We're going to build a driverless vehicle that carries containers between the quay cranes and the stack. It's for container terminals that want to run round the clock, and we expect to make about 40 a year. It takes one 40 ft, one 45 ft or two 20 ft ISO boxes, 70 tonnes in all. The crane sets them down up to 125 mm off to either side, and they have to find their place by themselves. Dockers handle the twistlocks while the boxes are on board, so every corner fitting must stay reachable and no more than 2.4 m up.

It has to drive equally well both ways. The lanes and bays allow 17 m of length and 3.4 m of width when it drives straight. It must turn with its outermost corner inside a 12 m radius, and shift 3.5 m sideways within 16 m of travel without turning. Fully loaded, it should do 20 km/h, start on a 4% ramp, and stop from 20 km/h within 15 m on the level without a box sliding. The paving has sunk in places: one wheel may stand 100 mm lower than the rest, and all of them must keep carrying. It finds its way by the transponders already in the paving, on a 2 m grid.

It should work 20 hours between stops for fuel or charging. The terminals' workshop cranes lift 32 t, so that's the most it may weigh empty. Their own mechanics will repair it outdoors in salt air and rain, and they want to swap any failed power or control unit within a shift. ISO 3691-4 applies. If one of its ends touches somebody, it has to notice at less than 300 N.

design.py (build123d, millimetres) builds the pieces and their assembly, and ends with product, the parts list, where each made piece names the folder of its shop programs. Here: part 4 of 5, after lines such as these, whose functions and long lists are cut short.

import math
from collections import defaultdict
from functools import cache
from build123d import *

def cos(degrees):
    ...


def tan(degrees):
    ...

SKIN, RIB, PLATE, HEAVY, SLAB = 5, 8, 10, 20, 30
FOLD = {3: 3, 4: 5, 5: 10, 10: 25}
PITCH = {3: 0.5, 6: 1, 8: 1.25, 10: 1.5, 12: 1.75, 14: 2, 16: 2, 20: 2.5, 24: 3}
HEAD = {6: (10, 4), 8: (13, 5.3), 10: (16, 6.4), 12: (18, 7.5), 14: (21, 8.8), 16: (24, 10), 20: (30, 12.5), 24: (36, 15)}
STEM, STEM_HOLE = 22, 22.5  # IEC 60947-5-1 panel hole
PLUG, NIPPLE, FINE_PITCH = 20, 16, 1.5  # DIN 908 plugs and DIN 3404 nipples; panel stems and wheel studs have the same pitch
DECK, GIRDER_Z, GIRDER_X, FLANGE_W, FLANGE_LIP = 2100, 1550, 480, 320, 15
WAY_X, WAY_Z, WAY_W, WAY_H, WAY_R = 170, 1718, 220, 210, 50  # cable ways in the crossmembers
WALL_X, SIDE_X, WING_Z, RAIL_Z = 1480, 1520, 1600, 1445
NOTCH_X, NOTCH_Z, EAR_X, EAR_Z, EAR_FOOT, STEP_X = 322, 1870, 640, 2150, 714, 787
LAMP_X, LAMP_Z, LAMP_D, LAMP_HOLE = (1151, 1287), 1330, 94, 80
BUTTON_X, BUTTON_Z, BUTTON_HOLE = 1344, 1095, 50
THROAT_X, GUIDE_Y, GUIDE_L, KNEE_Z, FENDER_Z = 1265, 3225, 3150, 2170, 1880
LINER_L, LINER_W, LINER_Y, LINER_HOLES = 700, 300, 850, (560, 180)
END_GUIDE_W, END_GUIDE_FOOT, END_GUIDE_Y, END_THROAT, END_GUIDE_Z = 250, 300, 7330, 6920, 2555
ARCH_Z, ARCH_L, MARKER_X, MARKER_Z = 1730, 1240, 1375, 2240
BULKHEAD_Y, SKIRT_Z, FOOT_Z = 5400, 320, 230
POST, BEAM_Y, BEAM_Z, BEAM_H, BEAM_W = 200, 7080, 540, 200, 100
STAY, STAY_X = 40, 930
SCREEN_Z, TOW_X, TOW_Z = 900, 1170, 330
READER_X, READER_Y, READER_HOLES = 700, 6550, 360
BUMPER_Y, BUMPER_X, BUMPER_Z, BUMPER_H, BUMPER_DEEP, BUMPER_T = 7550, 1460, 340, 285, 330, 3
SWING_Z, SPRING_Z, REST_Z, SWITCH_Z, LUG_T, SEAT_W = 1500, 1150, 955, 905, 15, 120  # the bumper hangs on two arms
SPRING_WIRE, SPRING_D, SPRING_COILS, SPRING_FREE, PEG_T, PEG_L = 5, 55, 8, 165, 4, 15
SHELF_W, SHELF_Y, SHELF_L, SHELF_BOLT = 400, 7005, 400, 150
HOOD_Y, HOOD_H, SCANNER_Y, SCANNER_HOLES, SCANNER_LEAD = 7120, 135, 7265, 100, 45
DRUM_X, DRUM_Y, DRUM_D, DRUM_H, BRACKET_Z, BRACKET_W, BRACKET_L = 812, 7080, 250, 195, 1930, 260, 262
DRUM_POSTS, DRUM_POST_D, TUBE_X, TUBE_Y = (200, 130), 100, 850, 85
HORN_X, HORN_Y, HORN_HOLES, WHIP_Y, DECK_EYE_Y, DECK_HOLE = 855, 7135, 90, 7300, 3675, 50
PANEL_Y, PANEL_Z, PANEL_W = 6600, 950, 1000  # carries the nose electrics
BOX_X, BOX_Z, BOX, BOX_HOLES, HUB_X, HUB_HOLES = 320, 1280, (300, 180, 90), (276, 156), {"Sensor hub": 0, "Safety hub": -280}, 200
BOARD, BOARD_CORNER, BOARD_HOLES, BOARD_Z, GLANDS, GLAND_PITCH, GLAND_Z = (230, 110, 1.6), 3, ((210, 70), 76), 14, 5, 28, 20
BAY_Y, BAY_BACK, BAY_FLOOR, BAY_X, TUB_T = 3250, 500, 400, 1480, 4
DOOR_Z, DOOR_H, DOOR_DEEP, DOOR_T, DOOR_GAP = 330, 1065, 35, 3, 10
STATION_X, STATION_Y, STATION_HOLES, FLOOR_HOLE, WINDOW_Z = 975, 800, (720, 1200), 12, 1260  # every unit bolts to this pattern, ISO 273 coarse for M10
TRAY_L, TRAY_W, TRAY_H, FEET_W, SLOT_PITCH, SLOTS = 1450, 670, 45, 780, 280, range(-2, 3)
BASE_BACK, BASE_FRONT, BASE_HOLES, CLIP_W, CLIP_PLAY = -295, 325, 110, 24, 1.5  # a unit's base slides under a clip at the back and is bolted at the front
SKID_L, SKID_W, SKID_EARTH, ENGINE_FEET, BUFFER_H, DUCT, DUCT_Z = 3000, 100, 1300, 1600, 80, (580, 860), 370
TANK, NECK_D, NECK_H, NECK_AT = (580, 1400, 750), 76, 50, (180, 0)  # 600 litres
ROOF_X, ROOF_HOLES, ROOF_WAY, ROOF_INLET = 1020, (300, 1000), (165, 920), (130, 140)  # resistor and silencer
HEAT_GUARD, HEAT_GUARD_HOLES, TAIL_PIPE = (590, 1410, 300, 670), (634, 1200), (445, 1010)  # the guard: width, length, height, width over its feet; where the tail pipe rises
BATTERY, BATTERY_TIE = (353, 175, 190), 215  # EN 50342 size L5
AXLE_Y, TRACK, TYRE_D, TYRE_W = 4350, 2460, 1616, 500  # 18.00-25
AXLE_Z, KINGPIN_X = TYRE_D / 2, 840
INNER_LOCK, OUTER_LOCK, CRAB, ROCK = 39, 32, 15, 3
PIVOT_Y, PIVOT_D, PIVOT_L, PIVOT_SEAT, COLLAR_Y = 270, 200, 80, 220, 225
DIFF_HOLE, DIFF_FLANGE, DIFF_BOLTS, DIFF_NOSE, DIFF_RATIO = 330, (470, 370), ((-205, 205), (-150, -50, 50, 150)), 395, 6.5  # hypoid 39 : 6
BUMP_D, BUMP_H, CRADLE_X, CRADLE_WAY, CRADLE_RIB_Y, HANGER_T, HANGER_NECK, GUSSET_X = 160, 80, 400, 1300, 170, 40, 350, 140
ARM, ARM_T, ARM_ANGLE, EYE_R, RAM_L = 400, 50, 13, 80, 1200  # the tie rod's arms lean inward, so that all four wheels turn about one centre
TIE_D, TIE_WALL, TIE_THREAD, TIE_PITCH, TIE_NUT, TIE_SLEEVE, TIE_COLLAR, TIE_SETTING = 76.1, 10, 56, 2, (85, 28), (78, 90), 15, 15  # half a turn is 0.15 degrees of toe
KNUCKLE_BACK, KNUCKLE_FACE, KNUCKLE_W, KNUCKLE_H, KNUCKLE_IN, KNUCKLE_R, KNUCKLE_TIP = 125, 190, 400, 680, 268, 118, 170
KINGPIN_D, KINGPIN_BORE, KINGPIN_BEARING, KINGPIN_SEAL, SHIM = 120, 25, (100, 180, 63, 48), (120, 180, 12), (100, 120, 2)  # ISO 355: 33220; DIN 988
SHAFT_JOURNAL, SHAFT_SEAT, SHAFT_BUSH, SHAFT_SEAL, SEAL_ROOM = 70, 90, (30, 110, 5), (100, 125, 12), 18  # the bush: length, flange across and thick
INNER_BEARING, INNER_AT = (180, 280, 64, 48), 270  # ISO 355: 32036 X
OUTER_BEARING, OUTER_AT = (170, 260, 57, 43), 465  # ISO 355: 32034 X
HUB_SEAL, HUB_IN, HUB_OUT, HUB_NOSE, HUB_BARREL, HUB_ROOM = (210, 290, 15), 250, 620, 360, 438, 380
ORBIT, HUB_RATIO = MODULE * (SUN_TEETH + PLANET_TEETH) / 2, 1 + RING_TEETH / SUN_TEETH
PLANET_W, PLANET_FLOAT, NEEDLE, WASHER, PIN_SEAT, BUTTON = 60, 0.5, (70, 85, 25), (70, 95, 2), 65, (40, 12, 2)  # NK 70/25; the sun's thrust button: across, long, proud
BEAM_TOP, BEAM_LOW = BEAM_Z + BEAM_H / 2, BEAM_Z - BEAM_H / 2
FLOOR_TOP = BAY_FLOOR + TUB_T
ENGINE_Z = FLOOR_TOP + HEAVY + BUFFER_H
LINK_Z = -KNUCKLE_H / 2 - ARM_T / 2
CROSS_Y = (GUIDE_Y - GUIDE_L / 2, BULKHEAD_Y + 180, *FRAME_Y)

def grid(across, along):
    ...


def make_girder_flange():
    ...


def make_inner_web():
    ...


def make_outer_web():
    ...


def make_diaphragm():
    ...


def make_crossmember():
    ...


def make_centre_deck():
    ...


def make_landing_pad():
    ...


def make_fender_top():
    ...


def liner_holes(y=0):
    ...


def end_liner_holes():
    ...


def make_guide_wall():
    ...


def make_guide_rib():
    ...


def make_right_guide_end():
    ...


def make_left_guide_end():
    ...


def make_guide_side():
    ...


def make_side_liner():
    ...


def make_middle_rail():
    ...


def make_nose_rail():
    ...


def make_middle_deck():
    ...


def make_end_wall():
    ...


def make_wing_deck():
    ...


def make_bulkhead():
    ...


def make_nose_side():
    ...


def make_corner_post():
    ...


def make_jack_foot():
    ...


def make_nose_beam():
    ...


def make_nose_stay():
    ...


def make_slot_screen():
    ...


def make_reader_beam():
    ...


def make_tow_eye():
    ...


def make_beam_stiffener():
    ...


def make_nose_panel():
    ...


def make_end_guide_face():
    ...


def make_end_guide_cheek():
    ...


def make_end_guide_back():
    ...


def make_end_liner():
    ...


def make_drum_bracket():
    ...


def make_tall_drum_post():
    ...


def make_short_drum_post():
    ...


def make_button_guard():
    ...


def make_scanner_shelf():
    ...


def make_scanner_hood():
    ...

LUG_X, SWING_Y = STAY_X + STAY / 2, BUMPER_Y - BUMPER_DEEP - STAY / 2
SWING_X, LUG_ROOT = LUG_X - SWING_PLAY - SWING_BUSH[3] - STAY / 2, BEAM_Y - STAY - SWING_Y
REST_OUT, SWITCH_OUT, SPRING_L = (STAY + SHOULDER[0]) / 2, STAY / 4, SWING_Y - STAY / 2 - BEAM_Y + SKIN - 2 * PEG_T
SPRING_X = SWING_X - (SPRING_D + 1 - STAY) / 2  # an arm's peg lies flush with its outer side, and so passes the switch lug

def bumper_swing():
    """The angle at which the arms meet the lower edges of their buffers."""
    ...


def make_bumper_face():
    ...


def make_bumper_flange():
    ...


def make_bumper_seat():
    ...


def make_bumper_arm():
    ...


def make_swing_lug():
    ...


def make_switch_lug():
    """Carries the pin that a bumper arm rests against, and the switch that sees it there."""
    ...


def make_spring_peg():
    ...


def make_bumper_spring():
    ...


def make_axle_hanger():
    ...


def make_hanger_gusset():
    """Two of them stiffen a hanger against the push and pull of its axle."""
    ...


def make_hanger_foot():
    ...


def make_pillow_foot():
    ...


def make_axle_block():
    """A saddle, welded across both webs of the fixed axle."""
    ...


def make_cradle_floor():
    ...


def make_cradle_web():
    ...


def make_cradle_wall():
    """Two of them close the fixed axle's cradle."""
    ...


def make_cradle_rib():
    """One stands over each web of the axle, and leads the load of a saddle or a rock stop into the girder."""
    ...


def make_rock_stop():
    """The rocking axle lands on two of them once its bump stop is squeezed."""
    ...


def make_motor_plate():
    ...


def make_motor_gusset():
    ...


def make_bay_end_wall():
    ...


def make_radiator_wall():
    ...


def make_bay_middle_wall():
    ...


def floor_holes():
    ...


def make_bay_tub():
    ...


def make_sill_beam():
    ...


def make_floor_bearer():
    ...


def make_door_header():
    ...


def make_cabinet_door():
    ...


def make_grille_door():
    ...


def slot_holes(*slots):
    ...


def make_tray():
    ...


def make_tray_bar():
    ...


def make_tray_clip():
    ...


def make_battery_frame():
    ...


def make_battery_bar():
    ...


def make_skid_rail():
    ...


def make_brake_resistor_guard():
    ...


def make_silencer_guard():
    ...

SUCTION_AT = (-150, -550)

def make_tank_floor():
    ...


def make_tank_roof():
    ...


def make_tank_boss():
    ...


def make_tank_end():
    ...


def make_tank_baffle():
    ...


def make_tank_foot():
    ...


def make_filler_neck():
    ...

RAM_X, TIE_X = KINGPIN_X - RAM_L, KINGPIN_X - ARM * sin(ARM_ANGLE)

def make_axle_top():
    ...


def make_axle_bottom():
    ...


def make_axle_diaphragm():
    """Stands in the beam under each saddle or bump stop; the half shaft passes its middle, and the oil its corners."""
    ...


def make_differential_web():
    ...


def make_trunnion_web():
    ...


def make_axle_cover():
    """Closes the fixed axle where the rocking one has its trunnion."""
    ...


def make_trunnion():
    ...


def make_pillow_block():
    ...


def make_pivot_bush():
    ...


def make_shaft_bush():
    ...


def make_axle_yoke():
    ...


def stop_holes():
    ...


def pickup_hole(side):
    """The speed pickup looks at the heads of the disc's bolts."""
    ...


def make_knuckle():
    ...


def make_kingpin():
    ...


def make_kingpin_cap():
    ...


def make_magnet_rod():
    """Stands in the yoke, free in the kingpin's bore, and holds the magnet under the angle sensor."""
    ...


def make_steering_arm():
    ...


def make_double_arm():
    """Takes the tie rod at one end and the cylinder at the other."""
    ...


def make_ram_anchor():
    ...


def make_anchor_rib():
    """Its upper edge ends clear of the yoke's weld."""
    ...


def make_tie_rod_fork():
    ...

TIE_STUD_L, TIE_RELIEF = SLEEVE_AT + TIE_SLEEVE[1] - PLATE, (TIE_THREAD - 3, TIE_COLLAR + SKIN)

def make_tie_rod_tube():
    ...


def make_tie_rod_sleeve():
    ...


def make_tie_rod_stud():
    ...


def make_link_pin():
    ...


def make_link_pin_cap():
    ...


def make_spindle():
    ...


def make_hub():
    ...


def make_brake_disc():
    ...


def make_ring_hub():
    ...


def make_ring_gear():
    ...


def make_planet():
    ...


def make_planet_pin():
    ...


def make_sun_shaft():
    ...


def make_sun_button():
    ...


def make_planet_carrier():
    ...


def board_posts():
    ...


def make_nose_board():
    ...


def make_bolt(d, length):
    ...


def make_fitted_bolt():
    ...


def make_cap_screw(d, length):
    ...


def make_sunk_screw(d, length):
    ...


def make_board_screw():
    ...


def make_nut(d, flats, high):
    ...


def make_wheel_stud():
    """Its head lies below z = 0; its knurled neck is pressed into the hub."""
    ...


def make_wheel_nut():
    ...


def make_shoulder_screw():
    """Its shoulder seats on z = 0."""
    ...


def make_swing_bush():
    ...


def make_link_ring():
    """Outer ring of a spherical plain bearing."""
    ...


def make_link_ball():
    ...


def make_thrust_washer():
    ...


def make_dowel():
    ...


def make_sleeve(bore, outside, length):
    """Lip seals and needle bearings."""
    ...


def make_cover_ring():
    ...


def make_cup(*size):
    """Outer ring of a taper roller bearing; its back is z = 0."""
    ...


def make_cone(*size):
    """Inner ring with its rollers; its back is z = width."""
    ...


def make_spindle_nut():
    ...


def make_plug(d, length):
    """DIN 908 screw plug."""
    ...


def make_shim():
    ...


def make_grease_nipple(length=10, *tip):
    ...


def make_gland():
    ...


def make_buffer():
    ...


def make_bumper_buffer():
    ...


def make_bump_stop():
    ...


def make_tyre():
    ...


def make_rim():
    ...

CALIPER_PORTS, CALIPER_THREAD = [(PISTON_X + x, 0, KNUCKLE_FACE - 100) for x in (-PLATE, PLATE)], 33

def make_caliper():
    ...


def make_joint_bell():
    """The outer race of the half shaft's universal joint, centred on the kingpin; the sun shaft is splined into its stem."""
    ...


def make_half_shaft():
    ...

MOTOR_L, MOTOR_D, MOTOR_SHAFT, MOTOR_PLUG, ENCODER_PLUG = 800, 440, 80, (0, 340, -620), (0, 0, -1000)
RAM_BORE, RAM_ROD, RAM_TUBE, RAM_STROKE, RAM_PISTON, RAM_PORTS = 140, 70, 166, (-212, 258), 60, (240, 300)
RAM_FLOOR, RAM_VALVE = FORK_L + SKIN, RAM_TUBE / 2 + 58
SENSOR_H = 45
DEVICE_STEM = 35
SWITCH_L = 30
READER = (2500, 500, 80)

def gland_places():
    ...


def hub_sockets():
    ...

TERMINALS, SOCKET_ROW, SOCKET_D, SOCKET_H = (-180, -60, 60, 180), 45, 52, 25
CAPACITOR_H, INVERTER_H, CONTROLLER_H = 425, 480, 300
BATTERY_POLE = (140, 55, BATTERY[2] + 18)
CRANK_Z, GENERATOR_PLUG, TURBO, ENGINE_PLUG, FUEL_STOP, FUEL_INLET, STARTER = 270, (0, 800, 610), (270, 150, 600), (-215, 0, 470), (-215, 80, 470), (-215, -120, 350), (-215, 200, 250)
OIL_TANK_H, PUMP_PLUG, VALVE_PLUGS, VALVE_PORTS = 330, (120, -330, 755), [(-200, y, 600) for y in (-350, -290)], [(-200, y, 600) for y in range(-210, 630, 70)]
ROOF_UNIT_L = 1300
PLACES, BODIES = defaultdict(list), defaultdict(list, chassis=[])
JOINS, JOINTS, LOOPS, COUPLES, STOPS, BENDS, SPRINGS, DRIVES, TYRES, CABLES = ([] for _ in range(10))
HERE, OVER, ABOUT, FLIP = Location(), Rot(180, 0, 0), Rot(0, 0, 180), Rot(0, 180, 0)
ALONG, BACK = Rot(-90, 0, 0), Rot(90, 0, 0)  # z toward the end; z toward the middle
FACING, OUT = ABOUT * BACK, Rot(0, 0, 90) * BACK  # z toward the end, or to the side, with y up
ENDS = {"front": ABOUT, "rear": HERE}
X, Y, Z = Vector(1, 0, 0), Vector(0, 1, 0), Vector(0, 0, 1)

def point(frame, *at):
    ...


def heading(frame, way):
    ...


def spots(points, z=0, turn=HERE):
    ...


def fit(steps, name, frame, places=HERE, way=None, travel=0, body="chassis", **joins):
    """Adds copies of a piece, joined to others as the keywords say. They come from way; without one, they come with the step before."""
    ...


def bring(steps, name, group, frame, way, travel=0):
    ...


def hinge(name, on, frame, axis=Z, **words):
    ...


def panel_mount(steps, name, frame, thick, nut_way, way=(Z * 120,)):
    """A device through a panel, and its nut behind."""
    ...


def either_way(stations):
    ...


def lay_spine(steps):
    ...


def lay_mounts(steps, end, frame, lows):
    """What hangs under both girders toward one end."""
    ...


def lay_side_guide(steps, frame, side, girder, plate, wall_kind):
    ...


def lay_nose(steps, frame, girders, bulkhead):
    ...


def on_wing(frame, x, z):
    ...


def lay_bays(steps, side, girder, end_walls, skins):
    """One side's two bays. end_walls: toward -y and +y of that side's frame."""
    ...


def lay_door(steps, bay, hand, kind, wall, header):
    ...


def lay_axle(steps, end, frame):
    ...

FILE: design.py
def lay_bumper(steps, name, frame):
    """Springs hold the bumper's arms against their rest pins, where the switches see them; a push swings them out of sight."""
    aside, bumper, arms = [], frame * Pos(0, BUMPER_Y, BUMPER_Z), {}
    face = fit(aside, "Bumper face", bumper, body=name)
    flanges = fit(aside, "Bumper flange", bumper, [HERE, Pos(0, 0, BUMPER_H - BUMPER_T)], -Y, 500, name, weld=face)
    for side in (-1, 1):
        seat = fit(aside, "Bumper seat", bumper, Pos(side * SWING_X, -BUMPER_DEEP, BUMPER_T), -Y, 100, name, weld=flanges)
        arms[side] = fit(aside, "Bumper arm", frame, Pos(side * SWING_X, SWING_Y, BUMPER_Z), -Y, 100, name, weld=seat)
        fit(aside, "Spring peg", frame, Pos(side * SPRING_X, SWING_Y - STAY / 2, SPRING_Z) * BACK, -Y, 100, name, weld=arms[side])
        for way in (-1, 1):
            fit(aside, "Swing bush", frame, Pos(side * SWING_X + way * STAY / 2, SWING_Y, SWING_Z) * Rot(0, -90 * way, 0), X * way, 40, name, press=arms[side])
        buffer = fit(steps, "Bumper buffer", frame, Pos(side * STAY_X, BEAM_Y, BEAM_Z) * ALONG, Y, 500)
        STOPS.append({"joint": name, "at": bumper_swing(), "between": arms[side] + buffer})
        coil = Pos(side * SPRING_X, BEAM_Y - SKIN + PEG_T, SPRING_Z) * ALONG
        spring = fit(steps, "Bumper spring", frame, coil, [Y * 20, -X * side * 100, -Z * SPRING_Z])
        SPRINGS.append({"copy": spring[0], "from": ["chassis", point(frame * coil, 0, 0, 0)], "to": [name, point(frame * coil, 0, 0, SPRING_L)]})
    fit(aside, "Bumper reflector", bumper, Pos(0, 0, 70) * ALONG, Y, 40, name, glue=face)
    bring(steps, name, aside, frame, [Y * 20, -Z * SWING_Z])
    hinge(name, "chassis", frame * Pos(0, SWING_Y, SWING_Z), -X, range=[0, bumper_swing()])
    for side, arm in arms.items():
        lug, inward = frame * Pos(side * LUG_X, SWING_Y, 0), Rot(0, -90 * side, 0)
        pins = fit(steps, "Shoulder screw", lug, [Pos(0, 0, SWING_Z) * inward, Pos(0, REST_OUT, REST_Z) * inward], [-X * side * 100, -Y * 330, -Z * SWING_Z])
        STOPS.append({"joint": name, "at": 0, "between": arm + pins[1:]})
        fit(steps, "Bumper switch", lug, Pos(side * LUG_T, SWITCH_OUT, SWITCH_Z) * inward * OVER, [X * side * 20, -Y * 60, -Z * 150, Y * 500])

def lay_nose_fittings(steps, end, frame):
    box, aside = frame * Pos(BOX_X, PANEL_Y, BOX_Z) * FACING, []
    fit(aside, "Nose box", box)
    fit(aside, "Nose board", box, Pos(0, 0, BOARD_Z), Z, 100)
    fit(aside, "Board screw", box, spots(board_posts(), BOARD_Z + BOARD[2]), Z, 100)
    fit(aside, "Gland", box, gland_places(), -Y, 40)
    fit(aside, "Nose box lid", box, Pos(0, 0, BOX[2]), Z, 40)
    fit(aside, "Lid screw", box, spots(grid(*BOX_HOLES), BOX[2] + 6), Z, 40)
    bring(steps, f"{end} nose box", aside, box, -Y, 1200)
    fit(steps, "Unit bolt", box, spots(grid(*BOX_HOLES), -RIB, OVER), -Z, 40)
    for name, x in HUB_X.items():
        hub = frame * Pos(x, PANEL_Y, BOX_Z) * FACING
        fit(steps, name, hub, HERE, -Y, 1200)
        fit(steps, "Unit bolt", hub, spots(grid(HUB_HOLES, 0), -RIB, OVER), -Z, 40)
    for side, name, length in zip((1, -1), ("Tall", "Short"), DRUM_POSTS):
        post, corner = frame * Pos(side * DRUM_X, DRUM_Y, BRACKET_Z + SKIN), (end == "rear") * 2 + (side > 0) + 1
        fit(steps, "Cable grommet", frame, Pos(side * TUBE_X, DRUM_Y - TUBE_Y, BRACKET_Z + SKIN), Z, 200, press=[f"Drum bracket-{corner}"])
        fit(steps, "Deck grommet", frame, Pos(side * TUBE_X, DRUM_Y - TUBE_Y, WING_Z), [Z * 30, X * side * 700], press=[f"Wing deck-{corner}"])
        fit(steps, f"{name} drum post", post, HERE, Z, 200)
        fit(steps, "Drum aerial", post, Pos(0, 0, length), Z, 300)
        fit(steps, f"{name} drum bolt", post, Pos(0, 0, -SKIN) * OVER, -Z, length + 40)
        for x in LAMP_X:
            grommet = fit(steps, "Lamp grommet", on_wing(frame, side * x, LAMP_Z), HERE, Z, 60, press=[f"End wall-{1 if end == 'front' else 2}"])
            fit(steps, "Lamp", on_wing(frame, side * x, LAMP_Z), HERE, Z, 80, press=grommet)
        panel_mount(steps, "Stop button", on_wing(frame, side * BUTTON_X, BUTTON_Z) * Pos(0, 0, SKIN), SKIN, [-Z * 40, Y * 1100])
    panel_mount(steps, "Tube aerial", frame * Pos(TUBE_X, DRUM_Y + TUBE_Y, BRACKET_Z) * OVER, SKIN, [-Z * 45, X * 700], [Z * 45, X * 700])
    horn = frame * Pos(-HORN_X, HORN_Y, WING_Z)
    fit(steps, "Horn", horn, HERE, -X, 800)
    fit(steps, "Unit bolt", horn, spots(grid(HORN_HOLES, 0), -SKIN, OVER), -Z, 40)
    mast = frame * Pos(0, WHIP_Y, NOTCH_Z)
    fit(steps, "Whip mast", mast, HERE, Z, 300)
    fit(steps, "Whip", mast)
    fit(steps, "Panel nut", mast, Pos(0, 0, -SKIN) * OVER, -Z, 1800)
    panel_mount(steps, "Deck eye", frame * Pos(0, DECK_EYE_Y, NOTCH_Z), SKIN, [-Z * 500, X * 1600])
    fit(steps, "Crane target", frame, Pos(-GIRDER_X, END_GUIDE_Y, END_GUIDE_Z - 40) * ALONG, Y, 200, glue=[f"End guide back-{1 if end == 'front' else 3}"])
    aside, shelf = [], frame * Pos(0, 0, BEAM_TOP + RIB)
    fit(aside, "Scanner shelf", frame, Pos(0, SHELF_Y, BEAM_TOP))
    fit(aside, "Scanner", shelf, Pos(0, SCANNER_Y, 0), Z, 100)
    fit(aside, "Unit bolt", shelf, spots([(x, SCANNER_Y) for x, _ in grid(SCANNER_HOLES, 0)], -RIB, OVER), -Z, 40)
    hood = fit(aside, "Scanner hood", shelf, Pos(0, HOOD_Y, 0), Z, 200)
    fit(aside, "Cable grommet", shelf, Pos(0, HOOD_Y + PLATE - DOOR_T, SCANNER_LEAD) * BACK, -Y, 150, press=hood)
    fit(aside, "Hood bolt", shelf, spots([(x, HOOD_Y - HEAVY) for x in (-SHELF_BOLT, SHELF_BOLT)], DOOR_T), Z, 40)
    bring(steps, f"{end} scanner", aside, frame, Y, 500)
    fit(steps, "Shelf bolt", shelf, spots([(x, SHELF_Y + HEAVY) for x in (-SHELF_BOLT, SHELF_BOLT)]), [Z * 40, -Y * 200, -Z * 700])
    lay_bumper(steps, f"{end} bumper", frame)
    reader = frame * Pos(0, READER_Y, SKIRT_Z - READER[2])
    fit(steps, "Transponder reader", reader, HERE, -Z, 150)
    fit(steps, "Reader bolt", reader, spots(grid(2 * READER_X, READER_HOLES), 50, OVER), -Z, 110)


def station(side, y):
    """A unit's place on a bay's floor; its x points to the door."""
    return Pos(side * STATION_X, y, FLOOR_TOP) * (HERE if side > 0 else ABOUT)


NEAR, FAR = BAY_Y / 2 - STATION_Y, BAY_Y / 2 + STATION_Y
TRAYS = {
    -FAR: dict.fromkeys(range(-2, 3), "Capacitor module"),
    -NEAR: {-2: "Inverter", -1: "Link box", 0: "Inverter", 1: "Storage converter", 2: "Storage switch"},
    NEAR: {-2: "Fuse box", -1: "Safety controller", 0: "Vehicle controller", 1: "Navigation computer"},
    FAR: {0: "Battery", 1: "Battery", 2: "Battery charger"},
}
ENGINE, PUMP, FUEL = station(1, -BAY_Y / 2) * Pos(0, 0, ENGINE_Z - FLOOR_TOP), station(1, NEAR), station(1, FAR) * Pos(0, 0, PLATE)
FLOOR_BOLT, OVER_UNITS = 30, [Z * 230, X * 1000]


def bolt_down(steps, frame, holes):
    """From under the vehicle, through the bearers and the bay's floor."""
    fit(steps, "Floor bolt", frame, spots(holes, -TUB_T - PLATE, OVER), -Z, 150)


def lay_equipment(steps):
    for side, name in ((-1, "Brake resistor"), (1, "Silencer")):
        roof = Pos(side * ROOF_X, 0, WING_Z)
        fit(steps, name, roof, HERE, Z, 600)
        fit(steps, "Roof bolt", roof, spots(grid(*ROOF_HOLES), -SKIN, OVER), [-Z * 400, X * side * 800])
        fit(steps, f"{name} guard", roof, HERE, Z, 600)
        fit(steps, "Shelf bolt", roof, spots(grid(*HEAT_GUARD_HOLES), DOOR_T), Z, 60)
        fit(steps, "Tray nut", roof, spots(grid(*HEAT_GUARD_HOLES), -SKIN, OVER), [-Z * 400, X * side * 1000])
    for y, units in TRAYS.items():
        frame, aside = station(-1, y), []
        tray = fit(aside, "Tray", frame)
        fit(aside, "Tray bar", frame, Pos(BASE_FRONT - HEAVY, 0, TRAY_H - TUB_T - PLATE), -Z, 60, weld=tray)
        fit(aside, "Tray clip", frame, Pos(BASE_BACK - FOLD[DOOR_T], 0, TRAY_H), Z, 60, weld=tray)
        bring(steps, f"tray {y:.0f}", aside, frame, X, 1000)
        bolt_down(steps, frame, grid(*STATION_HOLES))
        fit(steps, "Tray nut", frame, spots(grid(*STATION_HOLES), TUB_T), OVER_UNITS)
        fitted = {}
        for slot, name in units.items():
            seat = frame * Pos(0, slot * SLOT_PITCH, TRAY_H)
            fitted[slot] = fit(steps, "Battery frame" if name == "Battery" else name, seat, HERE, X, 1000)
            fit(steps, "Tray bolt", seat, spots(slot_holes(0), HEAVY), OVER_UNITS)
            if name == "Battery":
                battery = fit(steps, name, seat, HERE, OVER_UNITS)
                fit(steps, "Battery bar", seat, Pos(0, 0, BATTERY[2]), OVER_UNITS)
                fit(steps, "Battery bolt", seat, spots(grid(0, BATTERY_TIE), BATTERY[2] + HEAVY), OVER_UNITS)
        if y == FAR:
            fit(steps, "Battery fuse", frame, Pos(0, SLOT_PITCH, TRAY_H) * Pos(*BATTERY_POLE), OVER_UNITS, clamp=battery)
        if y == -FAR:
            fit(steps, "Storage fuse", frame, Pos(TERMINALS[3], -SLOT_PITCH / 2, TRAY_H + CAPACITOR_H + SOCKET_H), OVER_UNITS, clamp=fitted[-1] + fitted[0])
    aside, bed, feet = [], station(1, -BAY_Y / 2), grid(STATION_HOLES[0], ENGINE_FEET)
    fit(aside, "Generator set", ENGINE)
    fit(aside, "Buffer", bed, spots(feet, HEAVY), -Z, 100)
    fit(aside, "Skid rail", bed, spots(grid(STATION_HOLES[0], 0)), -Z, 100)
    fit(aside, "Engine bolt", ENGINE, spots(feet, HEAVY), Z, 60)
    fit(aside, "Earth bolt", bed, Pos(-STATION_HOLES[0] / 2, SKID_EARTH, HEAVY), Z, 60)
    bring(steps, "power module", aside, bed, X, 1000)
    bolt_down(steps, bed, floor_holes())
    fit(steps, "Hydraulic unit", PUMP, HERE, X, 1000)
    bolt_down(steps, PUMP, grid(*STATION_HOLES))
    aside = []
    floor = fit(aside, "Tank floor", FUEL)
    fit(aside, "Tank baffle", FUEL, Pos(0, 200, TUB_T), Z, 800, weld=floor)
    roof = fit(aside, "Tank roof", FUEL, HERE, -X, 600, weld=floor)
    for way in (-1, 1):
        fit(aside, "Tank end", FUEL, Pos(0, way * (TANK[1] + TUB_T) / 2, 0), Y * way, 50, weld=floor + roof)
    fit(aside, "Tank foot", FUEL, spots(grid(0, STATION_HOLES[1]), -PLATE), -Z, 50, weld=floor)
    fit(aside, "Filler neck", FUEL, Pos(*NECK_AT, TANK[2]), Z, 50, weld=roof)
    fit(aside, "Tank boss", FUEL, Pos(*SUCTION_AT, TANK[2]), Z, 50, weld=roof)
    fit(aside, "Filler cap", FUEL, Pos(*NECK_AT, TANK[2] + NECK_H), Z, 50)
    fit(aside, "Fuel pickup", FUEL, Pos(*SUCTION_AT, TANK[2] + HEAVY), Z, 780)
    bring(steps, "fuel tank", aside, FUEL, X, 1000)
    bolt_down(steps, station(1, FAR), grid(*STATION_HOLES))


# Ratings at the joints. Steering: the cylinder pulls with 200 bar and, its bore side relieved at 150, pushes as hard; rated at full lock, peak straight ahead.
# Both axles at 20 degrees a second take 258 l/min at most.
STEER_TORQUE = [round(20 * math.pi / 4 * (RAM_BORE**2 - RAM_ROD**2) * ARM * cos(angle) / 1000, -3) for angle in (INNER_LOCK, 0)]
# Traction: a 120 kW motor's 785 and 1400 N m, through 34.7 : 1 at 90%, for both wheels of its axle together; above 3.6 m/s it runs at constant power.
AXLE_TORQUE = [round(torque * DIFF_RATIO * HUB_RATIO * 0.9, -2) for torque in (785, 1400)]
# Parking: four calipers and the motors' holding brakes give 149 kN m at the wheels; a 5% slope asks 39 of the laden vehicle.
WHEEL_SPEED = round(math.degrees(6300 / AXLE_Z))  # 6.3 m/s


def lay_out():
    steps, flares, walls, skins, bays = [], [], {}, {}, []
    girders, crossmembers = lay_spine(steps)
    for end, frame in ENDS.items():
        way = -1 if end == "front" else 1
        own = {side: girders[side * way] for side in (-1, 1)}
        plate, bulkhead = lay_mounts(steps, end, frame, [girder["low"][0] for girder in own.values()])
        for side, girder in own.items():
            walls[side * way, way], skins[side * way, way], flare = lay_side_guide(steps, frame, side, girder, plate, "Radiator wall" if (end, side) == ("front", -1) else "Bay end wall")
            flares += [("Side liner", flare * Pos(y, 0, 0), liner_holes()) for y in (-LINER_Y, LINER_Y)]
        flares += [("End liner", flare, end_liner_holes()) for flare in lay_nose(steps, frame, own, bulkhead)]
    for side in (1, -1):
        bays += lay_bays(steps, side, girders[side], walls[side, -side] + walls[side, side], skins[side, -1] + skins[side, 1])
    for y, crossmember in zip(either_way(CROSS_Y), crossmembers):
        face = Pos(0, y, WAY_Z) * (FACING if (y < 0) != (abs(y) == AXLE_Y + PIVOT_Y) else BACK)
        fit(steps, "Way guard", face, spots(grid(2 * WAY_X, 0), PLATE / 2), [Z * 70, -Y * 1800], press=[crossmember])
    axles = {end: lay_axle(steps, end, frame) for end, frame in ENDS.items()}
    lay_equipment(steps)
    for end, frame in ENDS.items():
        lay_nose_fittings(steps, end, frame)
    for name, flare, holes in flares:
        fit(steps, name, flare, HERE, Z, 100)
        fit(steps, "Liner screw", flare, spots(holes, HEAVY), Z, 60)
    fit(steps, "Guide reflector", HERE, Pos(-MARKER_X, GUIDE_Y - GUIDE_L / 2, MARKER_Z) * BACK, -Y, 100, glue=["Right guide end-3"])
    for kind, bay, jambs, header in bays:
        for hand, wall in jambs.items():
            lay_door(steps, bay, hand, kind, wall, header)
    lay_cables(axles)
    return steps


# ---------------------------------------------------------------- Cables and hoses
CABLE_BEND = 3.6  # diameters
POWER, CONTROL, SIGNAL, HOSE, EARTH = "orange rubber", "grey plastic", "#2f7d4f plastic", "black rubber", "#9acd32 plastic"
LANE_X, LANE_Z = [WAY_X + 92 - 24 * k for k in range(8)], WAY_Z - 60  # through the crossmembers: cables on one side, hoses on the other
MOTOR_LANE, ACROSS, LENGTHWISE = WAY_W / 2 - WAY_X - 28, (WINDOW_Z - 65, WINDOW_Z + 10, WINDOW_Z + 55), WINDOW_Z + 90
to = dict


def run(d, frame, start, *moves, body="chassis"):
    """Points of a cable through corners; a move is the next corner, or those of its coordinates that change."""
    corners = [Vector(start)]
    for move in moves:
        last = corners[-1]
        corners.append(Vector(move.get("x", last.X), move.get("y", last.Y), move.get("z", last.Z)) if isinstance(move, dict) else Vector(move))
    ways, r = [(b - a).normalized() for a, b in zip(corners, corners[1:])], CABLE_BEND * d
    points = [(corners[0], ways[0])]
    for corner, u, v in zip(corners[1:], ways, ways[1:]):
        half = u.get_angle(v) / 2
        points += [(corner - u * (r * tan(half)), u), (corner + (v - u).normalized() * (r / cos(half) - r), (u + v).normalized()), (corner + v * (r * tan(half)), v)]
    return [[body, point(frame, *at), heading(frame, way)] for at, way in points + [(corners[-1], ways[-1])]]


def cable(d, finish, frame, start, *moves, lead=()):
    CABLES.append({"d": d, "finish": finish, "through": [*lead, *run(d, frame, start, *moves)]})


def jumper(d, finish, start, end, z=None):
    """From one socket up, across and down to another."""
    cable(d, finish, HERE, start, to(z=z or max(start.Z, end.Z) + 4 * d + 10), to(x=end.X, y=end.Y), end)


def spot(frame, at):
    return (frame * Pos(*at)).position


def socket(y, slot):
    """A tray unit's sockets, by column from the back wall and by row toward the rear."""
    tall = dict.fromkeys(("Inverter", "Link box", "Storage converter", "Storage switch"), INVERTER_H)
    high = {"Capacitor module": CAPACITOR_H, **tall}.get(TRAYS[y][slot], CONTROLLER_H)
    return lambda column, row: spot(station(-1, y), (TERMINALS[column], slot * SLOT_PITCH - row * SOCKET_ROW, TRAY_H + high + SOCKET_H))


REAR_DRIVE, LINK, FRONT_DRIVE, CONVERTER, STORAGE = (socket(-NEAR, slot) for slot in range(-2, 3))
FUSES, SAFETY, VEHICLE, NAVIGATION = (socket(NEAR, slot) for slot in range(-2, 2))
CHARGER = socket(FAR, 2)


def wire_bays():
    cells = [socket(-FAR, slot) for slot in range(-2, 3)]
    for k in (0, 2, 3):  # the storage fuse bridges the other gap
        jumper(20, POWER, cells[k](3, -1), cells[k + 1](3, 1))
    jumper(20, POWER, cells[0](3, 1), STORAGE(3, -1))
    jumper(20, POWER, cells[-1](3, -1), STORAGE(2, -1))
    jumper(10, CONTROL, cells[-1](1, -1), STORAGE(1, -1))
    for cell, following in zip(cells, cells[1:]):
        jumper(10, CONTROL, cell(1, -1), following(1, 1))
    for start, end in ((LINK(2, 1), REAR_DRIVE(2, 1)), (LINK(3, 1), FRONT_DRIVE(3, 1)), (LINK(2, -1), CONVERTER(2, 1)), (CONVERTER(0, -1), STORAGE(0, -1))):
        jumper(38, POWER, start, end)
    jumper(12, POWER, LINK(0, 1), CHARGER(0, -1), LENGTHWISE + 15)
    jumper(10, CONTROL, SAFETY(2, -1), REAR_DRIVE(1, 1), ACROSS[2])
    for chain, column in (((REAR_DRIVE, LINK, FRONT_DRIVE, CONVERTER, STORAGE), 1), ((FUSES, SAFETY, VEHICLE, NAVIGATION), 3)):
        for unit, following in zip(chain, chain[1:]):
            jumper(10, CONTROL, unit(column, -1), following(column, 1))
    pole = lambda slot, way: spot(station(-1, FAR), (way * BATTERY_POLE[0], slot * SLOT_PITCH + BATTERY_POLE[1], TRAY_H + BATTERY_POLE[2]))
    jumper(14, "red plastic", pole(0, 1), pole(1, -1), 740)
    jumper(14, "red plastic", pole(1, 1) + Z * 35, FUSES(3, 1), WINDOW_Z)
    jumper(14, HOSE, pole(0, -1), FUSES(1, 1), WINDOW_Z)
    jumper(16, CONTROL, CHARGER(2, -1), FUSES(2, 1), WINDOW_Z)

    for y, start in ((-NEAR, LINK(0, -1)), (-FAR, cells[2](0, -1))):
        bolt = spot(station(-1, y), (-STATION_HOLES[0] / 2, STATION_HOLES[1] / 2, FLOOR_BOLT - TUB_T - PLATE))
        cable(10, EARTH, HERE, start, to(z=start.Z + 50), to(x=bolt.X), to(z=bolt.Z + 80), to(y=bolt.Y), bolt)
    foot, bolt = spot(ENGINE, (-250, ENGINE_FEET / 2 + 55, PLATE)), spot(ENGINE, (-STATION_HOLES[0] / 2, SKID_EARTH, HEAD[10][1] - BUFFER_H))
    cable(10, EARTH, HERE, foot, to(y=foot.Y + 300), to(x=bolt.X, y=bolt.Y), bolt)

    # Across the middle to the power module, the pump and the tank; up to the resistor and the silencer
    generator, pump = spot(ENGINE, GENERATOR_PLUG), spot(PUMP, PUMP_PLUG)
    cable(42, POWER, HERE, FRONT_DRIVE(3, -1), to(z=ACROSS[1]), to(x=-BAY_BACK, y=generator.Y), to(x=generator.X), generator)
    cable(28, POWER, HERE, REAR_DRIVE(3, -1), to(z=ACROSS[1]), to(x=-BAY_BACK, y=REAR_DRIVE(3, 0).Y), to(x=pump.X), to(y=pump.Y), pump)
    for k, unit in enumerate((VEHICLE, SAFETY)):
        jumper(14, CONTROL, unit(1, 1), spot(PUMP, VALVE_PLUGS[k]), WINDOW_Z - 15 + 10 * k)
    plug, stop, inlet, turbo = (spot(ENGINE, at) for at in (ENGINE_PLUG, FUEL_STOP, FUEL_INLET, TURBO))
    pickup = spot(FUEL, (*SUCTION_AT, TANK[2] + HEAVY + 30))
    cable(10, CONTROL, HERE, SAFETY(1, -1), to(z=ACROSS[0] + 30), to(x=740), to(y=-400), to(x=630, y=-700), to(y=stop.Y), to(z=stop.Z), stop)
    cable(18, CONTROL, HERE, FUSES(1, -1), to(z=ACROSS[1]), to(x=710, y=1280), to(z=ACROSS[0] + 30, y=1100), to(y=-400), to(x=600, y=-700), to(y=plug.Y), to(z=plug.Z), plug)
    starter, sill = spot(ENGINE, STARTER), ACROSS[0] - 15
    cable(28, CONTROL, HERE, FUSES(2, -1), to(z=sill), to(x=-800, y=1240), to(x=-380), to(y=900, z=1050), to(y=-1000), to(x=-100, y=-1300, z=sill), to(x=620), to(y=starter.Y, z=starter.Z), starter)
    cable(16, HOSE, HERE, pickup, to(z=LENGTHWISE), to(y=-900), to(x=640, y=-1200), to(y=inlet.Y), to(z=inlet.Z), inlet)
    cable(8, SIGNAL, HERE, VEHICLE(1, -1), to(z=ACROSS[1]), to(x=920), to(y=pickup.Y), to(z=pickup.Z - 15), to(x=pickup.X + 20))
    roof = Vector(ROOF_X + ROOF_INLET[0], -ROOF_UNIT_L / 2, WING_Z + ROOF_INLET[1])
    cable(80, "stainless steel", HERE, turbo, to(y=-ROOF_WAY[1] - 45), to(x=roof.X, z=roof.Z), roof)
    cable(24, POWER, HERE, CONVERTER(0, 1), to(z=WINDOW_Z), to(x=-roof.X, y=-ROOF_WAY[1]), to(z=roof.Z), to(y=roof.Y))


def wire_end(end, frame, wheels, knuckles):
    """Everything toward one end, in that end's frame."""
    way = -1 if end == "front" else 1
    own, drive = (lambda at: Vector(way * at.X, way * at.Y, at.Z)), FRONT_DRIVE if end == "front" else REAR_DRIVE
    flange = Pos(0, BAY_Y - HEAVY / 2, AXLE_Z) * FACING
    plug, encoder = spot(flange, MOTOR_PLUG), spot(flange, ENCODER_PLUG)
    cable(36, POWER, frame, own(drive(0, -way)), to(z=ACROSS[0]), to(x=MOTOR_LANE), to(z=LANE_Z + 90), to(y=plug.Y), to(x=0, z=LANE_Z - 200), plug)
    cable(14, SIGNAL, frame, own(drive(0, way)), to(z=ACROSS[0]), to(x=MOTOR_LANE), to(z=LANE_Z), to(y=encoder.Y - 100), to(x=0, z=encoder.Z), encoder)

    # The nose box takes its cables from below, the hubs from the front
    box, below = Pos(BOX_X, PANEL_Y, BOX_Z) * FACING, BOX_Z - 230
    terminals = [spot(box, (place.position.X, -BOARD[1] / 2, GLAND_Z)) for place in gland_places()]
    plain, safe = (sorted((spot(Pos(x, PANEL_Y, BOX_Z) * FACING, at) for at in hub_sockets()), key=lambda at: (-round(at.Z), at.X)) for x in HUB_X.values())

    def to_box(k):
        return to(x=terminals[k].X, y=terminals[k].Y + 120, z=below - 15 * abs(k - GLANDS // 2)), to(y=terminals[k].Y), terminals[k]

    def into(at, off=110):
        return at + Y * off, at

    for k, start in enumerate((FUSES(0, way), VEHICLE(0, way))):
        cable(9, CONTROL, frame, own(start), to(z=ACROSS[0]), to(x=-LANE_X[k]), to(z=LANE_Z), to(y=PANEL_Y + 270 + 30 * k), to(z=below + 80), *to_box(2 + k))
    for k, start, at in ((2, SAFETY(0, way), safe[2]), (6, NAVIGATION(0, way), plain[0])):
        cable(9, SIGNAL, frame, own(start), to(z=ACROSS[0]), to(x=-LANE_X[k]), to(z=LANE_Z), to(y=at.Y + 110), *into(at))
    cable(7, SIGNAL, frame, (0, DECK_EYE_Y, NOTCH_Z - DEVICE_STEM), to(z=LANE_Z + 100), to(x=-LANE_X[7], y=DECK_EYE_Y + 200, z=LANE_Z), to(y=plain[1].Y + 110), *into(plain[1]))
    cable(7, SIGNAL, frame, (0, WHIP_Y, NOTCH_Z - DEVICE_STEM), to(z=plain[5].Z), *into(plain[5], 300))
    cable(8, SIGNAL, frame, (0, SCANNER_Y - 75, BEAM_TOP + RIB + SCANNER_LEAD), to(y=safe[11].Y + 60), *into(safe[11], 60))
    cable(9, SIGNAL, frame, (plain[8].X, plain[8].Y + 90, SKIRT_Z), *into(plain[8], 90))
    for side, length, at in zip((1, -1), DRUM_POSTS, (plain[10], plain[6])):
        cable(7, SIGNAL, frame, (side * (TUBE_X - 4), DRUM_Y - TUBE_Y, BRACKET_Z + SKIN + length), to(z=at.Z), *into(at, 190))
    cable(7, SIGNAL, frame, (TUBE_X, DRUM_Y + TUBE_Y, BRACKET_Z + DEVICE_STEM), to(z=BRACKET_Z + 100), to(x=TUBE_X + 60, y=DRUM_Y), to(x=TUBE_X + 4, y=DRUM_Y - TUBE_Y), to(z=safe[8].Z - 60), *into(safe[8], 170))
    cable(7, CONTROL, frame, (-HORN_X - 8, HORN_Y - 70, WING_Z + 100), to(y=DRUM_Y - TUBE_Y), to(z=below + 20), *to_box(1))
    for side, lamps, stop, switch in ((1, 0, safe[9], safe[10]), (-1, GLANDS - 1, safe[7], safe[6])):
        inner, outer, button = (on_wing(HERE, side * x, z) for x, z in ((LAMP_X[0], LAMP_Z), (LAMP_X[1], LAMP_Z), (BUTTON_X, BUTTON_Z)))
        cable(7, CONTROL, frame, spot(inner, (-side * 5, 0, -40)), spot(inner, (-side * 5, 0, -300)), *to_box(lamps))
        cable(7, CONTROL, frame, spot(inner, (side * 5, 0, -40)), spot(inner, (side * 5, 0, -70)), spot(outer, (0, 0, -70)), spot(outer, (0, 0, -40)))
        cable(7, CONTROL, frame, spot(button, (0, 0, SKIN - DEVICE_STEM)), spot(button, (0, 0, -57)), spot(button, (-side * 160, 0, -57)), to(x=side * 1100, y=BEAM_Y - 150), *into(stop, 140))
        tail = LUG_X + LUG_T + SWITCH_L
        cable(7, CONTROL, frame, (side * tail, SWING_Y + SWITCH_OUT, SWITCH_Z), to(x=side * (tail + 40)), to(y=BEAM_Y - 150, z=SCREEN_Z + 100), *into(switch))

    # Each knuckle's leads rise along its kingpin, loop over to the chassis, and pass through the cradle
    valves = [own(spot(PUMP, port)) for port in VALVE_PORTS][::-way]
    over, loop, down = KNUCKLE_H / 2 + 110, KINGPIN_X - 190, CRADLE_WAY + 110
    for side, wheel in wheels.items():
        leads = [(22, run(7, wheel, (*pickup_hole(side), KNUCKLE_BACK - 30), to(z=40), to(x=side * 205), to(y=over - 45), to(x=side * 55, z=0), to(y=over + 10), body=knuckles[side]))]
        if side > 0:
            leads.append((0, run(7, wheel, (0, KNUCKLE_H / 2 + HEAVY + SENSOR_H, 0), to(y=over + 10), body=knuckles[side])))
        for y, lead in leads:
            k = 3 if side < 0 else 4 + (y == 0)
            cable(7, SIGNAL, frame, (side * loop, AXLE_Y + y, down), to(z=CRADLE_WAY), to(x=-LANE_X[k]), to(z=LANE_Z), to(y=safe[k].Y + 110), *into(safe[k]), lead=lead)
        for k, (x, _, z) in enumerate(CALIPER_PORTS):
            apart, valve, lane = 18 * k, valves[3 + side + k], LANE_X[5 + (side < 0)]
            lead = run(14, wheel, (-side * x, 0, z), to(z=35 - apart), to(y=over - 150, x=-side * (x + 60)), to(y=over - 45, x=-side * 200), to(x=-side * (55 + apart), z=-apart), to(y=over + 10), body=knuckles[side])
            cable(14, HOSE, frame, (side * loop, AXLE_Y - 22 - apart, down), to(z=CRADLE_WAY), to(x=lane), to(z=LANE_Z - apart), to(y=valve.Y), to(z=ACROSS[2]), to(x=valve.X), valve, lead=lead)
    for k, port in enumerate(RAM_PORTS):
        lead = run(28, frame, (RAM_X + port, AXLE_Y + ARM + RAM_VALVE, AXLE_Z + LINK_Z), to(y=AXLE_Y + ARM + RAM_VALVE + 40), body=f"{end} cylinder")
        cable(28, HOSE, frame, (LANE_X[3 - 2 * k], BULKHEAD_Y - 110 - 40 * k, AXLE_Z), to(z=LANE_Z), to(y=valves[k].Y), to(z=ACROSS[2]), to(x=valves[k].X), valves[k], lead=lead)


def lay_cables(axles):
    wire_bays()
    for end, frame in ENDS.items():
        wire_end(end, frame, *axles[end])


# ---------------------------------------------------------------- Materials, finishes and bought units
S355, S235, WEAR = "structural steel S355", "mild steel S235", "wear steel 450 HB"
YELLOW, PALE, GREY, DARK, BLACK, RUBBER = "#ffb908 paint", "#e8e8e4 paint", "#70747a paint", "#2b2d30 paint", "black paint", "black rubber"
WHEEL = "port wheel: tyre 18.00-25, 40 ply, 25 t at 25 km/h, on rim 13.00/2.5"
DIFFERENTIAL = "hypoid differential gearbox 6.5 : 1, 10 kN m, with its two half shafts and their constant-velocity universal joints"
MOTOR = "AC traction motor 480 V 120 kW, 785 N m, 1400 N m peak, to 2600 rpm, with encoder and spring-applied holding brake 1000 N m"
CYLINDER = "hydraulic cylinder 140/70 x 470, 200 bar, with load-holding and relief valves"
LINK_BEARING = "sealed spherical plain bearing GEH 60 ES-2RS, 60 x 105 x 63"
WHIP = "wireless LAN whip aerial on its mast"
HINGE = "weld-on hinge 160 x 20"
LATCH = "quarter-turn compression latch with detents, grip adjustable from 70 to 80"


def made(material, finish, *names):
    return {name: {"folder": name.lower().replace(" ", "_"), "material": material, "finish": finish, **({"threads": THREADS[name]} if name in THREADS else {})} for name in names}


def bought(name, grams, finish, material, threads=None):
    return {"bought": name, "grams": grams, "finish": finish, "material": material, **({"threads": threads} if threads else {})}


def thread(d, start, run, male=False, pitch=None):
    return {"male": male, "d": d, "pitch": pitch or PITCH.get(d, FINE_PITCH), "from": list(start), "to": [start[0], start[1], start[2] + run]}


def tapped(d, points, z, run):
    return [thread(d, (x, y, z), run) for x, y in points]


THREADS = {
    "Knuckle": tapped(20, stop_holes(), KNUCKLE_FACE, KNUCKLE_BACK - KNUCKLE_FACE),
    "Tie rod stud": [thread(TIE_THREAD, (0, 0, TIE_STUD_L), TIE_RELIEF[1] - TIE_STUD_L, male=True, pitch=TIE_PITCH)],
    "Tie rod sleeve": [thread(TIE_THREAD, (0, 0, 0), TIE_SLEEVE[1], pitch=TIE_PITCH)],
}

if __name__ == "__main__":
    order = lay_out()
    assembly = Compound(children=[
        *[at * make_girder_flange() for at in PLACES["Girder flange"]],  # Girder flange
        *[at * make_diaphragm() for at in PLACES["Diaphragm"]],  # Diaphragm
        *[at * make_inner_web() for at in PLACES["Inner web"]],  # Inner web
        *[at * make_outer_web() for at in PLACES["Outer web"]],  # Outer web
        *[at * make_crossmember() for at in PLACES["Crossmember"]],  # Crossmember
        *[at * make_centre_deck() for at in PLACES["Centre deck"]],  # Centre deck
        *[at * make_cradle_web() for at in PLACES["Cradle web"]],  # Cradle web
        *[at * make_cradle_rib() for at in PLACES["Cradle rib"]],  # Cradle rib
        *[at * make_cradle_floor() for at in PLACES["Cradle floor"]],  # Cradle floor
        *[at * make_axle_hanger() for at in PLACES["Axle hanger"]],  # Axle hanger
        *[at * make_hanger_foot() for at in PLACES["Hanger foot"]],  # Hanger foot
        *[at * make_hanger_gusset() for at in PLACES["Hanger gusset"]],  # Hanger gusset
        *[at * make_cradle_wall() for at in PLACES["Cradle wall"]],  # Cradle wall
        *[at * make_rock_stop() for at in PLACES["Rock stop"]],  # Rock stop
        *[at * make_motor_plate() for at in PLACES["Motor plate"]],  # Motor plate
        *[at * make_motor_gusset() for at in PLACES["Motor gusset"]],  # Motor gusset
        *[at * make_nose_panel() for at in PLACES["Nose panel"]],  # Nose panel
        *[at * make_bulkhead() for at in PLACES["Bulkhead"]],  # Bulkhead
        *[at * make_bay_end_wall() for at in PLACES["Bay end wall"]],  # Bay end wall
        *[at * make_radiator_wall() for at in PLACES["Radiator wall"]],  # Radiator wall
        *[at * make_fender_top() for at in PLACES["Fender top"]],  # Fender top
        *[at * make_guide_rib() for at in PLACES["Guide rib"]],  # Guide rib
        *[at * make_guide_wall() for at in PLACES["Guide wall"]],  # Guide wall
        *[at * make_right_guide_end() for at in PLACES["Right guide end"]],  # Right guide end
        *[at * make_left_guide_end() for at in PLACES["Left guide end"]],  # Left guide end
        *[at * make_guide_side() for at in PLACES["Guide side"]],  # Guide side
        *[at * make_end_wall() for at in PLACES["End wall"]],  # End wall
        *[at * make_nose_rail() for at in PLACES["Nose rail"]],  # Nose rail
        *[at * make_wing_deck() for at in PLACES["Wing deck"]],  # Wing deck
        *[at * make_corner_post() for at in PLACES["Corner post"]],  # Corner post
        *[at * make_jack_foot() for at in PLACES["Jack foot"]],  # Jack foot
        *[at * make_nose_side() for at in PLACES["Nose side"]],  # Nose side
        *[at * make_drum_bracket() for at in PLACES["Drum bracket"]],  # Drum bracket
        *[at * make_button_guard() for at in PLACES["Button guard"]],  # Button guard
        *[at * make_end_guide_cheek() for at in PLACES["End guide cheek"]],  # End guide cheek
        *[at * make_end_guide_face() for at in PLACES["End guide face"]],  # End guide face
        *[at * make_end_guide_back() for at in PLACES["End guide back"]],  # End guide back
        *[at * make_nose_stay() for at in PLACES["Nose stay"]],  # Nose stay
        *[at * make_nose_beam() for at in PLACES["Nose beam"]],  # Nose beam
        *[at * make_reader_beam() for at in PLACES["Reader beam"]],  # Reader beam
        *[at * make_tow_eye() for at in PLACES["Tow eye"]],  # Tow eye
        *[at * make_beam_stiffener() for at in PLACES["Beam stiffener"]],  # Beam stiffener
        *[at * make_swing_lug() for at in PLACES["Swing lug"]],  # Swing lug
        *[at * make_switch_lug() for at in PLACES["Switch lug"]],  # Switch lug
        *[at * make_spring_peg() for at in PLACES["Spring peg"]],  # Spring peg
        *[at * make_bay_middle_wall() for at in PLACES["Bay middle wall"]],  # Bay middle wall
        *[at * make_middle_rail() for at in PLACES["Middle rail"]],  # Middle rail
        *[at * make_middle_deck() for at in PLACES["Middle deck"]],  # Middle deck
        *[at * make_sill_beam() for at in PLACES["Sill beam"]],  # Sill beam
        *[at * make_floor_bearer() for at in PLACES["Floor bearer"]],  # Floor bearer
        *[at * make_door_header() for at in PLACES["Door header"]],  # Door header
        *[at * make_bumper_face() for at in PLACES["Bumper face"]],  # Bumper face
        *[at * make_bumper_flange() for at in PLACES["Bumper flange"]],  # Bumper flange
        *[at * make_bumper_seat() for at in PLACES["Bumper seat"]],  # Bumper seat
        *[at * make_bumper_arm() for at in PLACES["Bumper arm"]],  # Bumper arm
        *[at * make_bumper_spring() for at in PLACES["Bumper spring"]],  # Bumper spring
        *[at * make_bay_tub() for at in PLACES["Bay tub"]],  # Bay tub
        *[at * make_cabinet_door() for at in PLACES["Cabinet door"]],  # Cabinet door
        *[at * make_grille_door() for at in PLACES["Grille door"]],  # Grille door
        *[at * make_landing_pad() for at in PLACES["Landing pad"]],  # Landing pad
        *[at * make_side_liner() for at in PLACES["Side liner"]],  # Side liner
        *[at * make_end_liner() for at in PLACES["End liner"]],  # End liner
        *[at * make_slot_screen() for at in PLACES["Slot screen"]],  # Slot screen
        *[at * make_tray() for at in PLACES["Tray"]],  # Tray
        *[at * make_tray_bar() for at in PLACES["Tray bar"]],  # Tray bar
        *[at * make_tray_clip() for at in PLACES["Tray clip"]],  # Tray clip
        *[at * make_battery_frame() for at in PLACES["Battery frame"]],  # Battery frame
        *[at * make_battery_bar() for at in PLACES["Battery bar"]],  # Battery bar
        *[at * make_skid_rail() for at in PLACES["Skid rail"]],  # Skid rail
        *[at * make_tank_floor() for at in PLACES["Tank floor"]],  # Tank floor
        *[at * make_tank_roof() for at in PLACES["Tank roof"]],  # Tank roof
        *[at * make_tank_end() for at in PLACES["Tank end"]],  # Tank end
        *[at * make_tank_baffle() for at in PLACES["Tank baffle"]],  # Tank baffle
        *[at * make_tank_foot() for at in PLACES["Tank foot"]],  # Tank foot
        *[at * make_tank_boss() for at in PLACES["Tank boss"]],  # Tank boss
        *[at * make_filler_neck() for at in PLACES["Filler neck"]],  # Filler neck
        *[at * make_scanner_shelf() for at in PLACES["Scanner shelf"]],  # Scanner shelf
        *[at * make_scanner_hood() for at in PLACES["Scanner hood"]],  # Scanner hood
        *[at * make_brake_resistor_guard() for at in PLACES["Brake resistor guard"]],  # Brake resistor guard
        *[at * make_silencer_guard() for at in PLACES["Silencer guard"]],  # Silencer guard
        *[at * make_tall_drum_post() for at in PLACES["Tall drum post"]],  # Tall drum post
        *[at * make_short_drum_post() for at in PLACES["Short drum post"]],  # Short drum post
        *[at * make_axle_top() for at in PLACES["Axle top"]],  # Axle top
        *[at * make_axle_bottom() for at in PLACES["Axle bottom"]],  # Axle bottom
        *[at * make_axle_diaphragm() for at in PLACES["Axle diaphragm"]],  # Axle diaphragm
        *[at * make_differential_web() for at in PLACES["Differential web"]],  # Differential web
        *[at * make_trunnion_web() for at in PLACES["Trunnion web"]],  # Trunnion web
        *[at * make_axle_cover() for at in PLACES["Axle cover"]],  # Axle cover
        *[at * make_anchor_rib() for at in PLACES["Anchor rib"]],  # Anchor rib
        *[at * make_ram_anchor() for at in PLACES["Ram anchor"]],  # Ram anchor

        *[at * make_pillow_block() for at in PLACES["Pillow block"]],  # Pillow block
        *[at * make_pillow_foot() for at in PLACES["Pillow foot"]],  # Pillow foot
        *[at * make_axle_block() for at in PLACES["Axle block"]],  # Axle block
        *[at * make_kingpin_cap() for at in PLACES["Kingpin cap"]],  # Kingpin cap
        *[at * make_steering_arm() for at in PLACES["Steering arm"]],  # Steering arm
        *[at * make_double_arm() for at in PLACES["Double arm"]],  # Double arm
        *[at * make_tie_rod_fork() for at in PLACES["Tie rod fork"]],  # Tie rod fork
        *[at * make_tie_rod_tube() for at in PLACES["Tie rod tube"]],  # Tie rod tube
        *[at * make_tie_rod_sleeve() for at in PLACES["Tie rod sleeve"]],  # Tie rod sleeve
        *[at * make_tie_rod_stud() for at in PLACES["Tie rod stud"]],  # Tie rod stud
        *[at * make_link_pin_cap() for at in PLACES["Link pin cap"]],  # Link pin cap
        *[at * make_planet_carrier() for at in PLACES["Planet carrier"]],  # Planet carrier
        *[at * make_brake_disc() for at in PLACES["Brake disc"]],  # Brake disc
        *[at * make_axle_yoke() for at in PLACES["Axle yoke"]],  # Axle yoke
        *[at * make_knuckle() for at in PLACES["Knuckle"]],  # Knuckle
        *[at * make_hub() for at in PLACES["Hub"]],  # Hub
        *[at * make_ring_hub() for at in PLACES["Ring hub"]],  # Ring hub
        *[at * make_trunnion() for at in PLACES["Trunnion"]],  # Trunnion
        *[at * make_kingpin() for at in PLACES["Kingpin"]],  # Kingpin
        *[at * make_magnet_rod() for at in PLACES["Magnet rod"]],  # Magnet rod
        *[at * make_link_pin() for at in PLACES["Link pin"]],  # Link pin
        *[at * make_spindle() for at in PLACES["Spindle"]],  # Spindle
        *[at * make_ring_gear() for at in PLACES["Ring gear"]],  # Ring gear
        *[at * make_planet() for at in PLACES["Planet"]],  # Planet
        *[at * make_planet_pin() for at in PLACES["Planet pin"]],  # Planet pin
        *[at * make_sun_shaft() for at in PLACES["Sun shaft"]],  # Sun shaft
        *[at * make_pivot_bush() for at in PLACES["Pivot bush"]],  # Pivot bush
        *[at * make_shaft_bush() for at in PLACES["Shaft bush"]],  # Shaft bush
        *[at * make_sun_button() for at in PLACES["Sun button"]],  # Sun button
        *[at * make_nose_board() for at in PLACES["Nose board"]],  # Nose board
        *[at * make_bolt(20, 45) for at in PLACES["Differential bolt"]],  # Differential bolt
        *[at * make_bolt(20, 50) for at in PLACES["Cap bolt"]],  # Cap bolt
        *[at * make_bolt(20, 80) for at in PLACES["Arm bolt"]],  # Arm bolt
        *[at * make_cap_screw(20, 70) for at in PLACES["Spindle bolt"]],  # Spindle bolt
        *[at * make_bolt(20, 90) for at in PLACES["Stop screw"]],  # Stop screw
        *[at * make_bolt(12, 65) for at in PLACES["Cover bolt"]],  # Cover bolt
        *[at * make_bolt(16, 30) for at in PLACES["Link pin bolt"]],  # Link pin bolt
        *[at * make_bolt(20, 55) for at in PLACES["Bump stop bolt"]],  # Bump stop bolt
        *[at * make_bolt(24, 80) for at in PLACES["Pillow bolt"]],  # Pillow bolt
        *[at * make_bolt(24, 130) for at in PLACES["Axle block bolt"]],  # Axle block bolt
        *[at * make_bolt(16, 40) for at in PLACES["Motor bolt"]],  # Motor bolt
        *[at * make_bolt(14, 35) for at in PLACES["Cardan bolt"]],  # Cardan bolt
        *[at * make_bolt(8, 20) for at in PLACES["Unit bolt"]],  # Unit bolt
        *[at * make_bolt(8, 12) for at in PLACES["Hood bolt"]],  # Hood bolt
        *[at * make_bolt(10, 20) for at in PLACES["Shelf bolt"]],  # Shelf bolt
        *[at * make_bolt(8, 40) for at in PLACES["Reader bolt"]],  # Reader bolt
        *[at * make_bolt(16, 230) for at in PLACES["Tall drum bolt"]],  # Tall drum bolt
        *[at * make_bolt(16, 160) for at in PLACES["Short drum bolt"]],  # Short drum bolt
        *[at * make_bolt(12, 20) for at in PLACES["Roof bolt"]],  # Roof bolt
        *[at * make_bolt(10, FLOOR_BOLT) for at in PLACES["Floor bolt"]],  # Floor bolt
        *[at * make_bolt(10, 16) for at in PLACES["Earth bolt"]],  # Earth bolt
        *[at * make_bolt(16, 40) for at in PLACES["Engine bolt"]],  # Engine bolt
        *[at * make_bolt(10, 35) for at in PLACES["Tray bolt"]],  # Tray bolt
        *[at * make_bolt(10, 200) for at in PLACES["Battery bolt"]],  # Battery bolt
        *[at * make_cap_screw(16, 50) for at in PLACES["Trunnion screw"]],  # Trunnion screw
        *[at * make_bolt(12, 45) for at in PLACES["Disc screw"]],  # Disc screw
        *[at * make_cap_screw(12, 80) for at in PLACES["Ring screw"]],  # Ring screw
        *[at * make_cap_screw(6, 20) for at in PLACES["Lid screw"]],  # Lid screw
        *[at * make_sunk_screw(10, 30) for at in PLACES["Liner screw"]],  # Liner screw
        *[at * make_board_screw() for at in PLACES["Board screw"]],  # Board screw
        *[at * make_wheel_nut() for at in PLACES["Wheel nut"]],  # Wheel nut
        *[at * make_nut(20, 30, 10) for at in PLACES["Stop nut"]],  # Stop nut
        *[at * make_nut(10, 16, 8.4) for at in PLACES["Tray nut"]],  # Tray nut
        *[at * make_nut(TIE_THREAD, *TIE_NUT) for at in PLACES["Tie rod nut"]],  # Tie rod nut
        *[at * make_shoulder_screw() for at in PLACES["Shoulder screw"]],  # Shoulder screw
        *[at * make_swing_bush() for at in PLACES["Swing bush"]],  # Swing bush
        *[at * make_wheel_stud() for at in PLACES["Wheel stud"]],  # Wheel stud
        *[at * make_cover_ring() for at in PLACES["Cover ring"]],  # Cover ring
        *[at * make_gland() for at in PLACES["Gland"]],  # Gland
        *[at * make_nut(STEM, 30, 8) for at in PLACES["Panel nut"]],  # Panel nut
        *[at * make_plug(PLUG, 14) for at in PLACES["Oil plug"]],  # Oil plug
        *[at * make_plug(PLUG, 20) for at in PLACES["Filler plug"]],  # Filler plug
        *[at * make_fitted_bolt() for at in PLACES["Caliper bolt"]],  # Caliper bolt
        *[at * make_dowel() for at in PLACES["Arm dowel"]],  # Arm dowel
        *[at * make_shim() for at in PLACES["Kingpin shim"]],  # Kingpin shim
        *[at * make_grease_nipple(48, (10, -24)) for at in PLACES["Pivot nipple"]],  # Pivot nipple
        *[at * make_grease_nipple() for at in PLACES["Grease nipple"]],  # Grease nipple
        *[at * make_spindle_nut() for at in PLACES["Spindle nut"]],  # Spindle nut
        *[at * make_cup(*KINGPIN_BEARING) for at in PLACES["Kingpin cup"]],  # Kingpin cup
        *[at * make_cone(*KINGPIN_BEARING) for at in PLACES["Kingpin cone"]],  # Kingpin cone
        *[at * make_cup(*INNER_BEARING) for at in PLACES["Inner cup"]],  # Inner cup
        *[at * make_cone(*INNER_BEARING) for at in PLACES["Inner cone"]],  # Inner cone
        *[at * make_cup(*OUTER_BEARING) for at in PLACES["Outer cup"]],  # Outer cup
        *[at * make_cone(*OUTER_BEARING) for at in PLACES["Outer cone"]],  # Outer cone
        *[at * make_sleeve(*NEEDLE) for at in PLACES["Needle bearing"]],  # Needle bearing
        *[at * make_thrust_washer() for at in PLACES["Thrust washer"]],  # Thrust washer
        *[at * make_link_ring() for at in PLACES["Link ring"]],  # Link ring
        *[at * make_link_ball() for at in PLACES["Link ball"]],  # Link ball
        *[at * make_sleeve(*HUB_SEAL) for at in PLACES["Hub seal"]],  # Hub seal
        *[at * make_sleeve(*KINGPIN_SEAL) for at in PLACES["Kingpin seal"]],  # Kingpin seal
        *[at * make_sleeve(*SHAFT_SEAL) for at in PLACES["Shaft seal"]],  # Shaft seal
        *[at * make_buffer() for at in PLACES["Buffer"]],  # Buffer
        *[at * make_bumper_buffer() for at in PLACES["Bumper buffer"]],  # Bumper buffer
        *[at * make_bump_stop() for at in PLACES["Bump stop"]],  # Bump stop
        *[at * make_tyre() for at in PLACES["Tyre"]],  # Tyre
        *[at * make_rim() for at in PLACES["Rim"]],  # Rim
        *[at * make_caliper() for at in PLACES["Caliper"]],  # Caliper
        *[at * make_half_shaft() for at in PLACES["Half shaft"]],  # Half shaft
        *[at * make_joint_bell() for at in PLACES["Joint bell"]],  # Joint bell
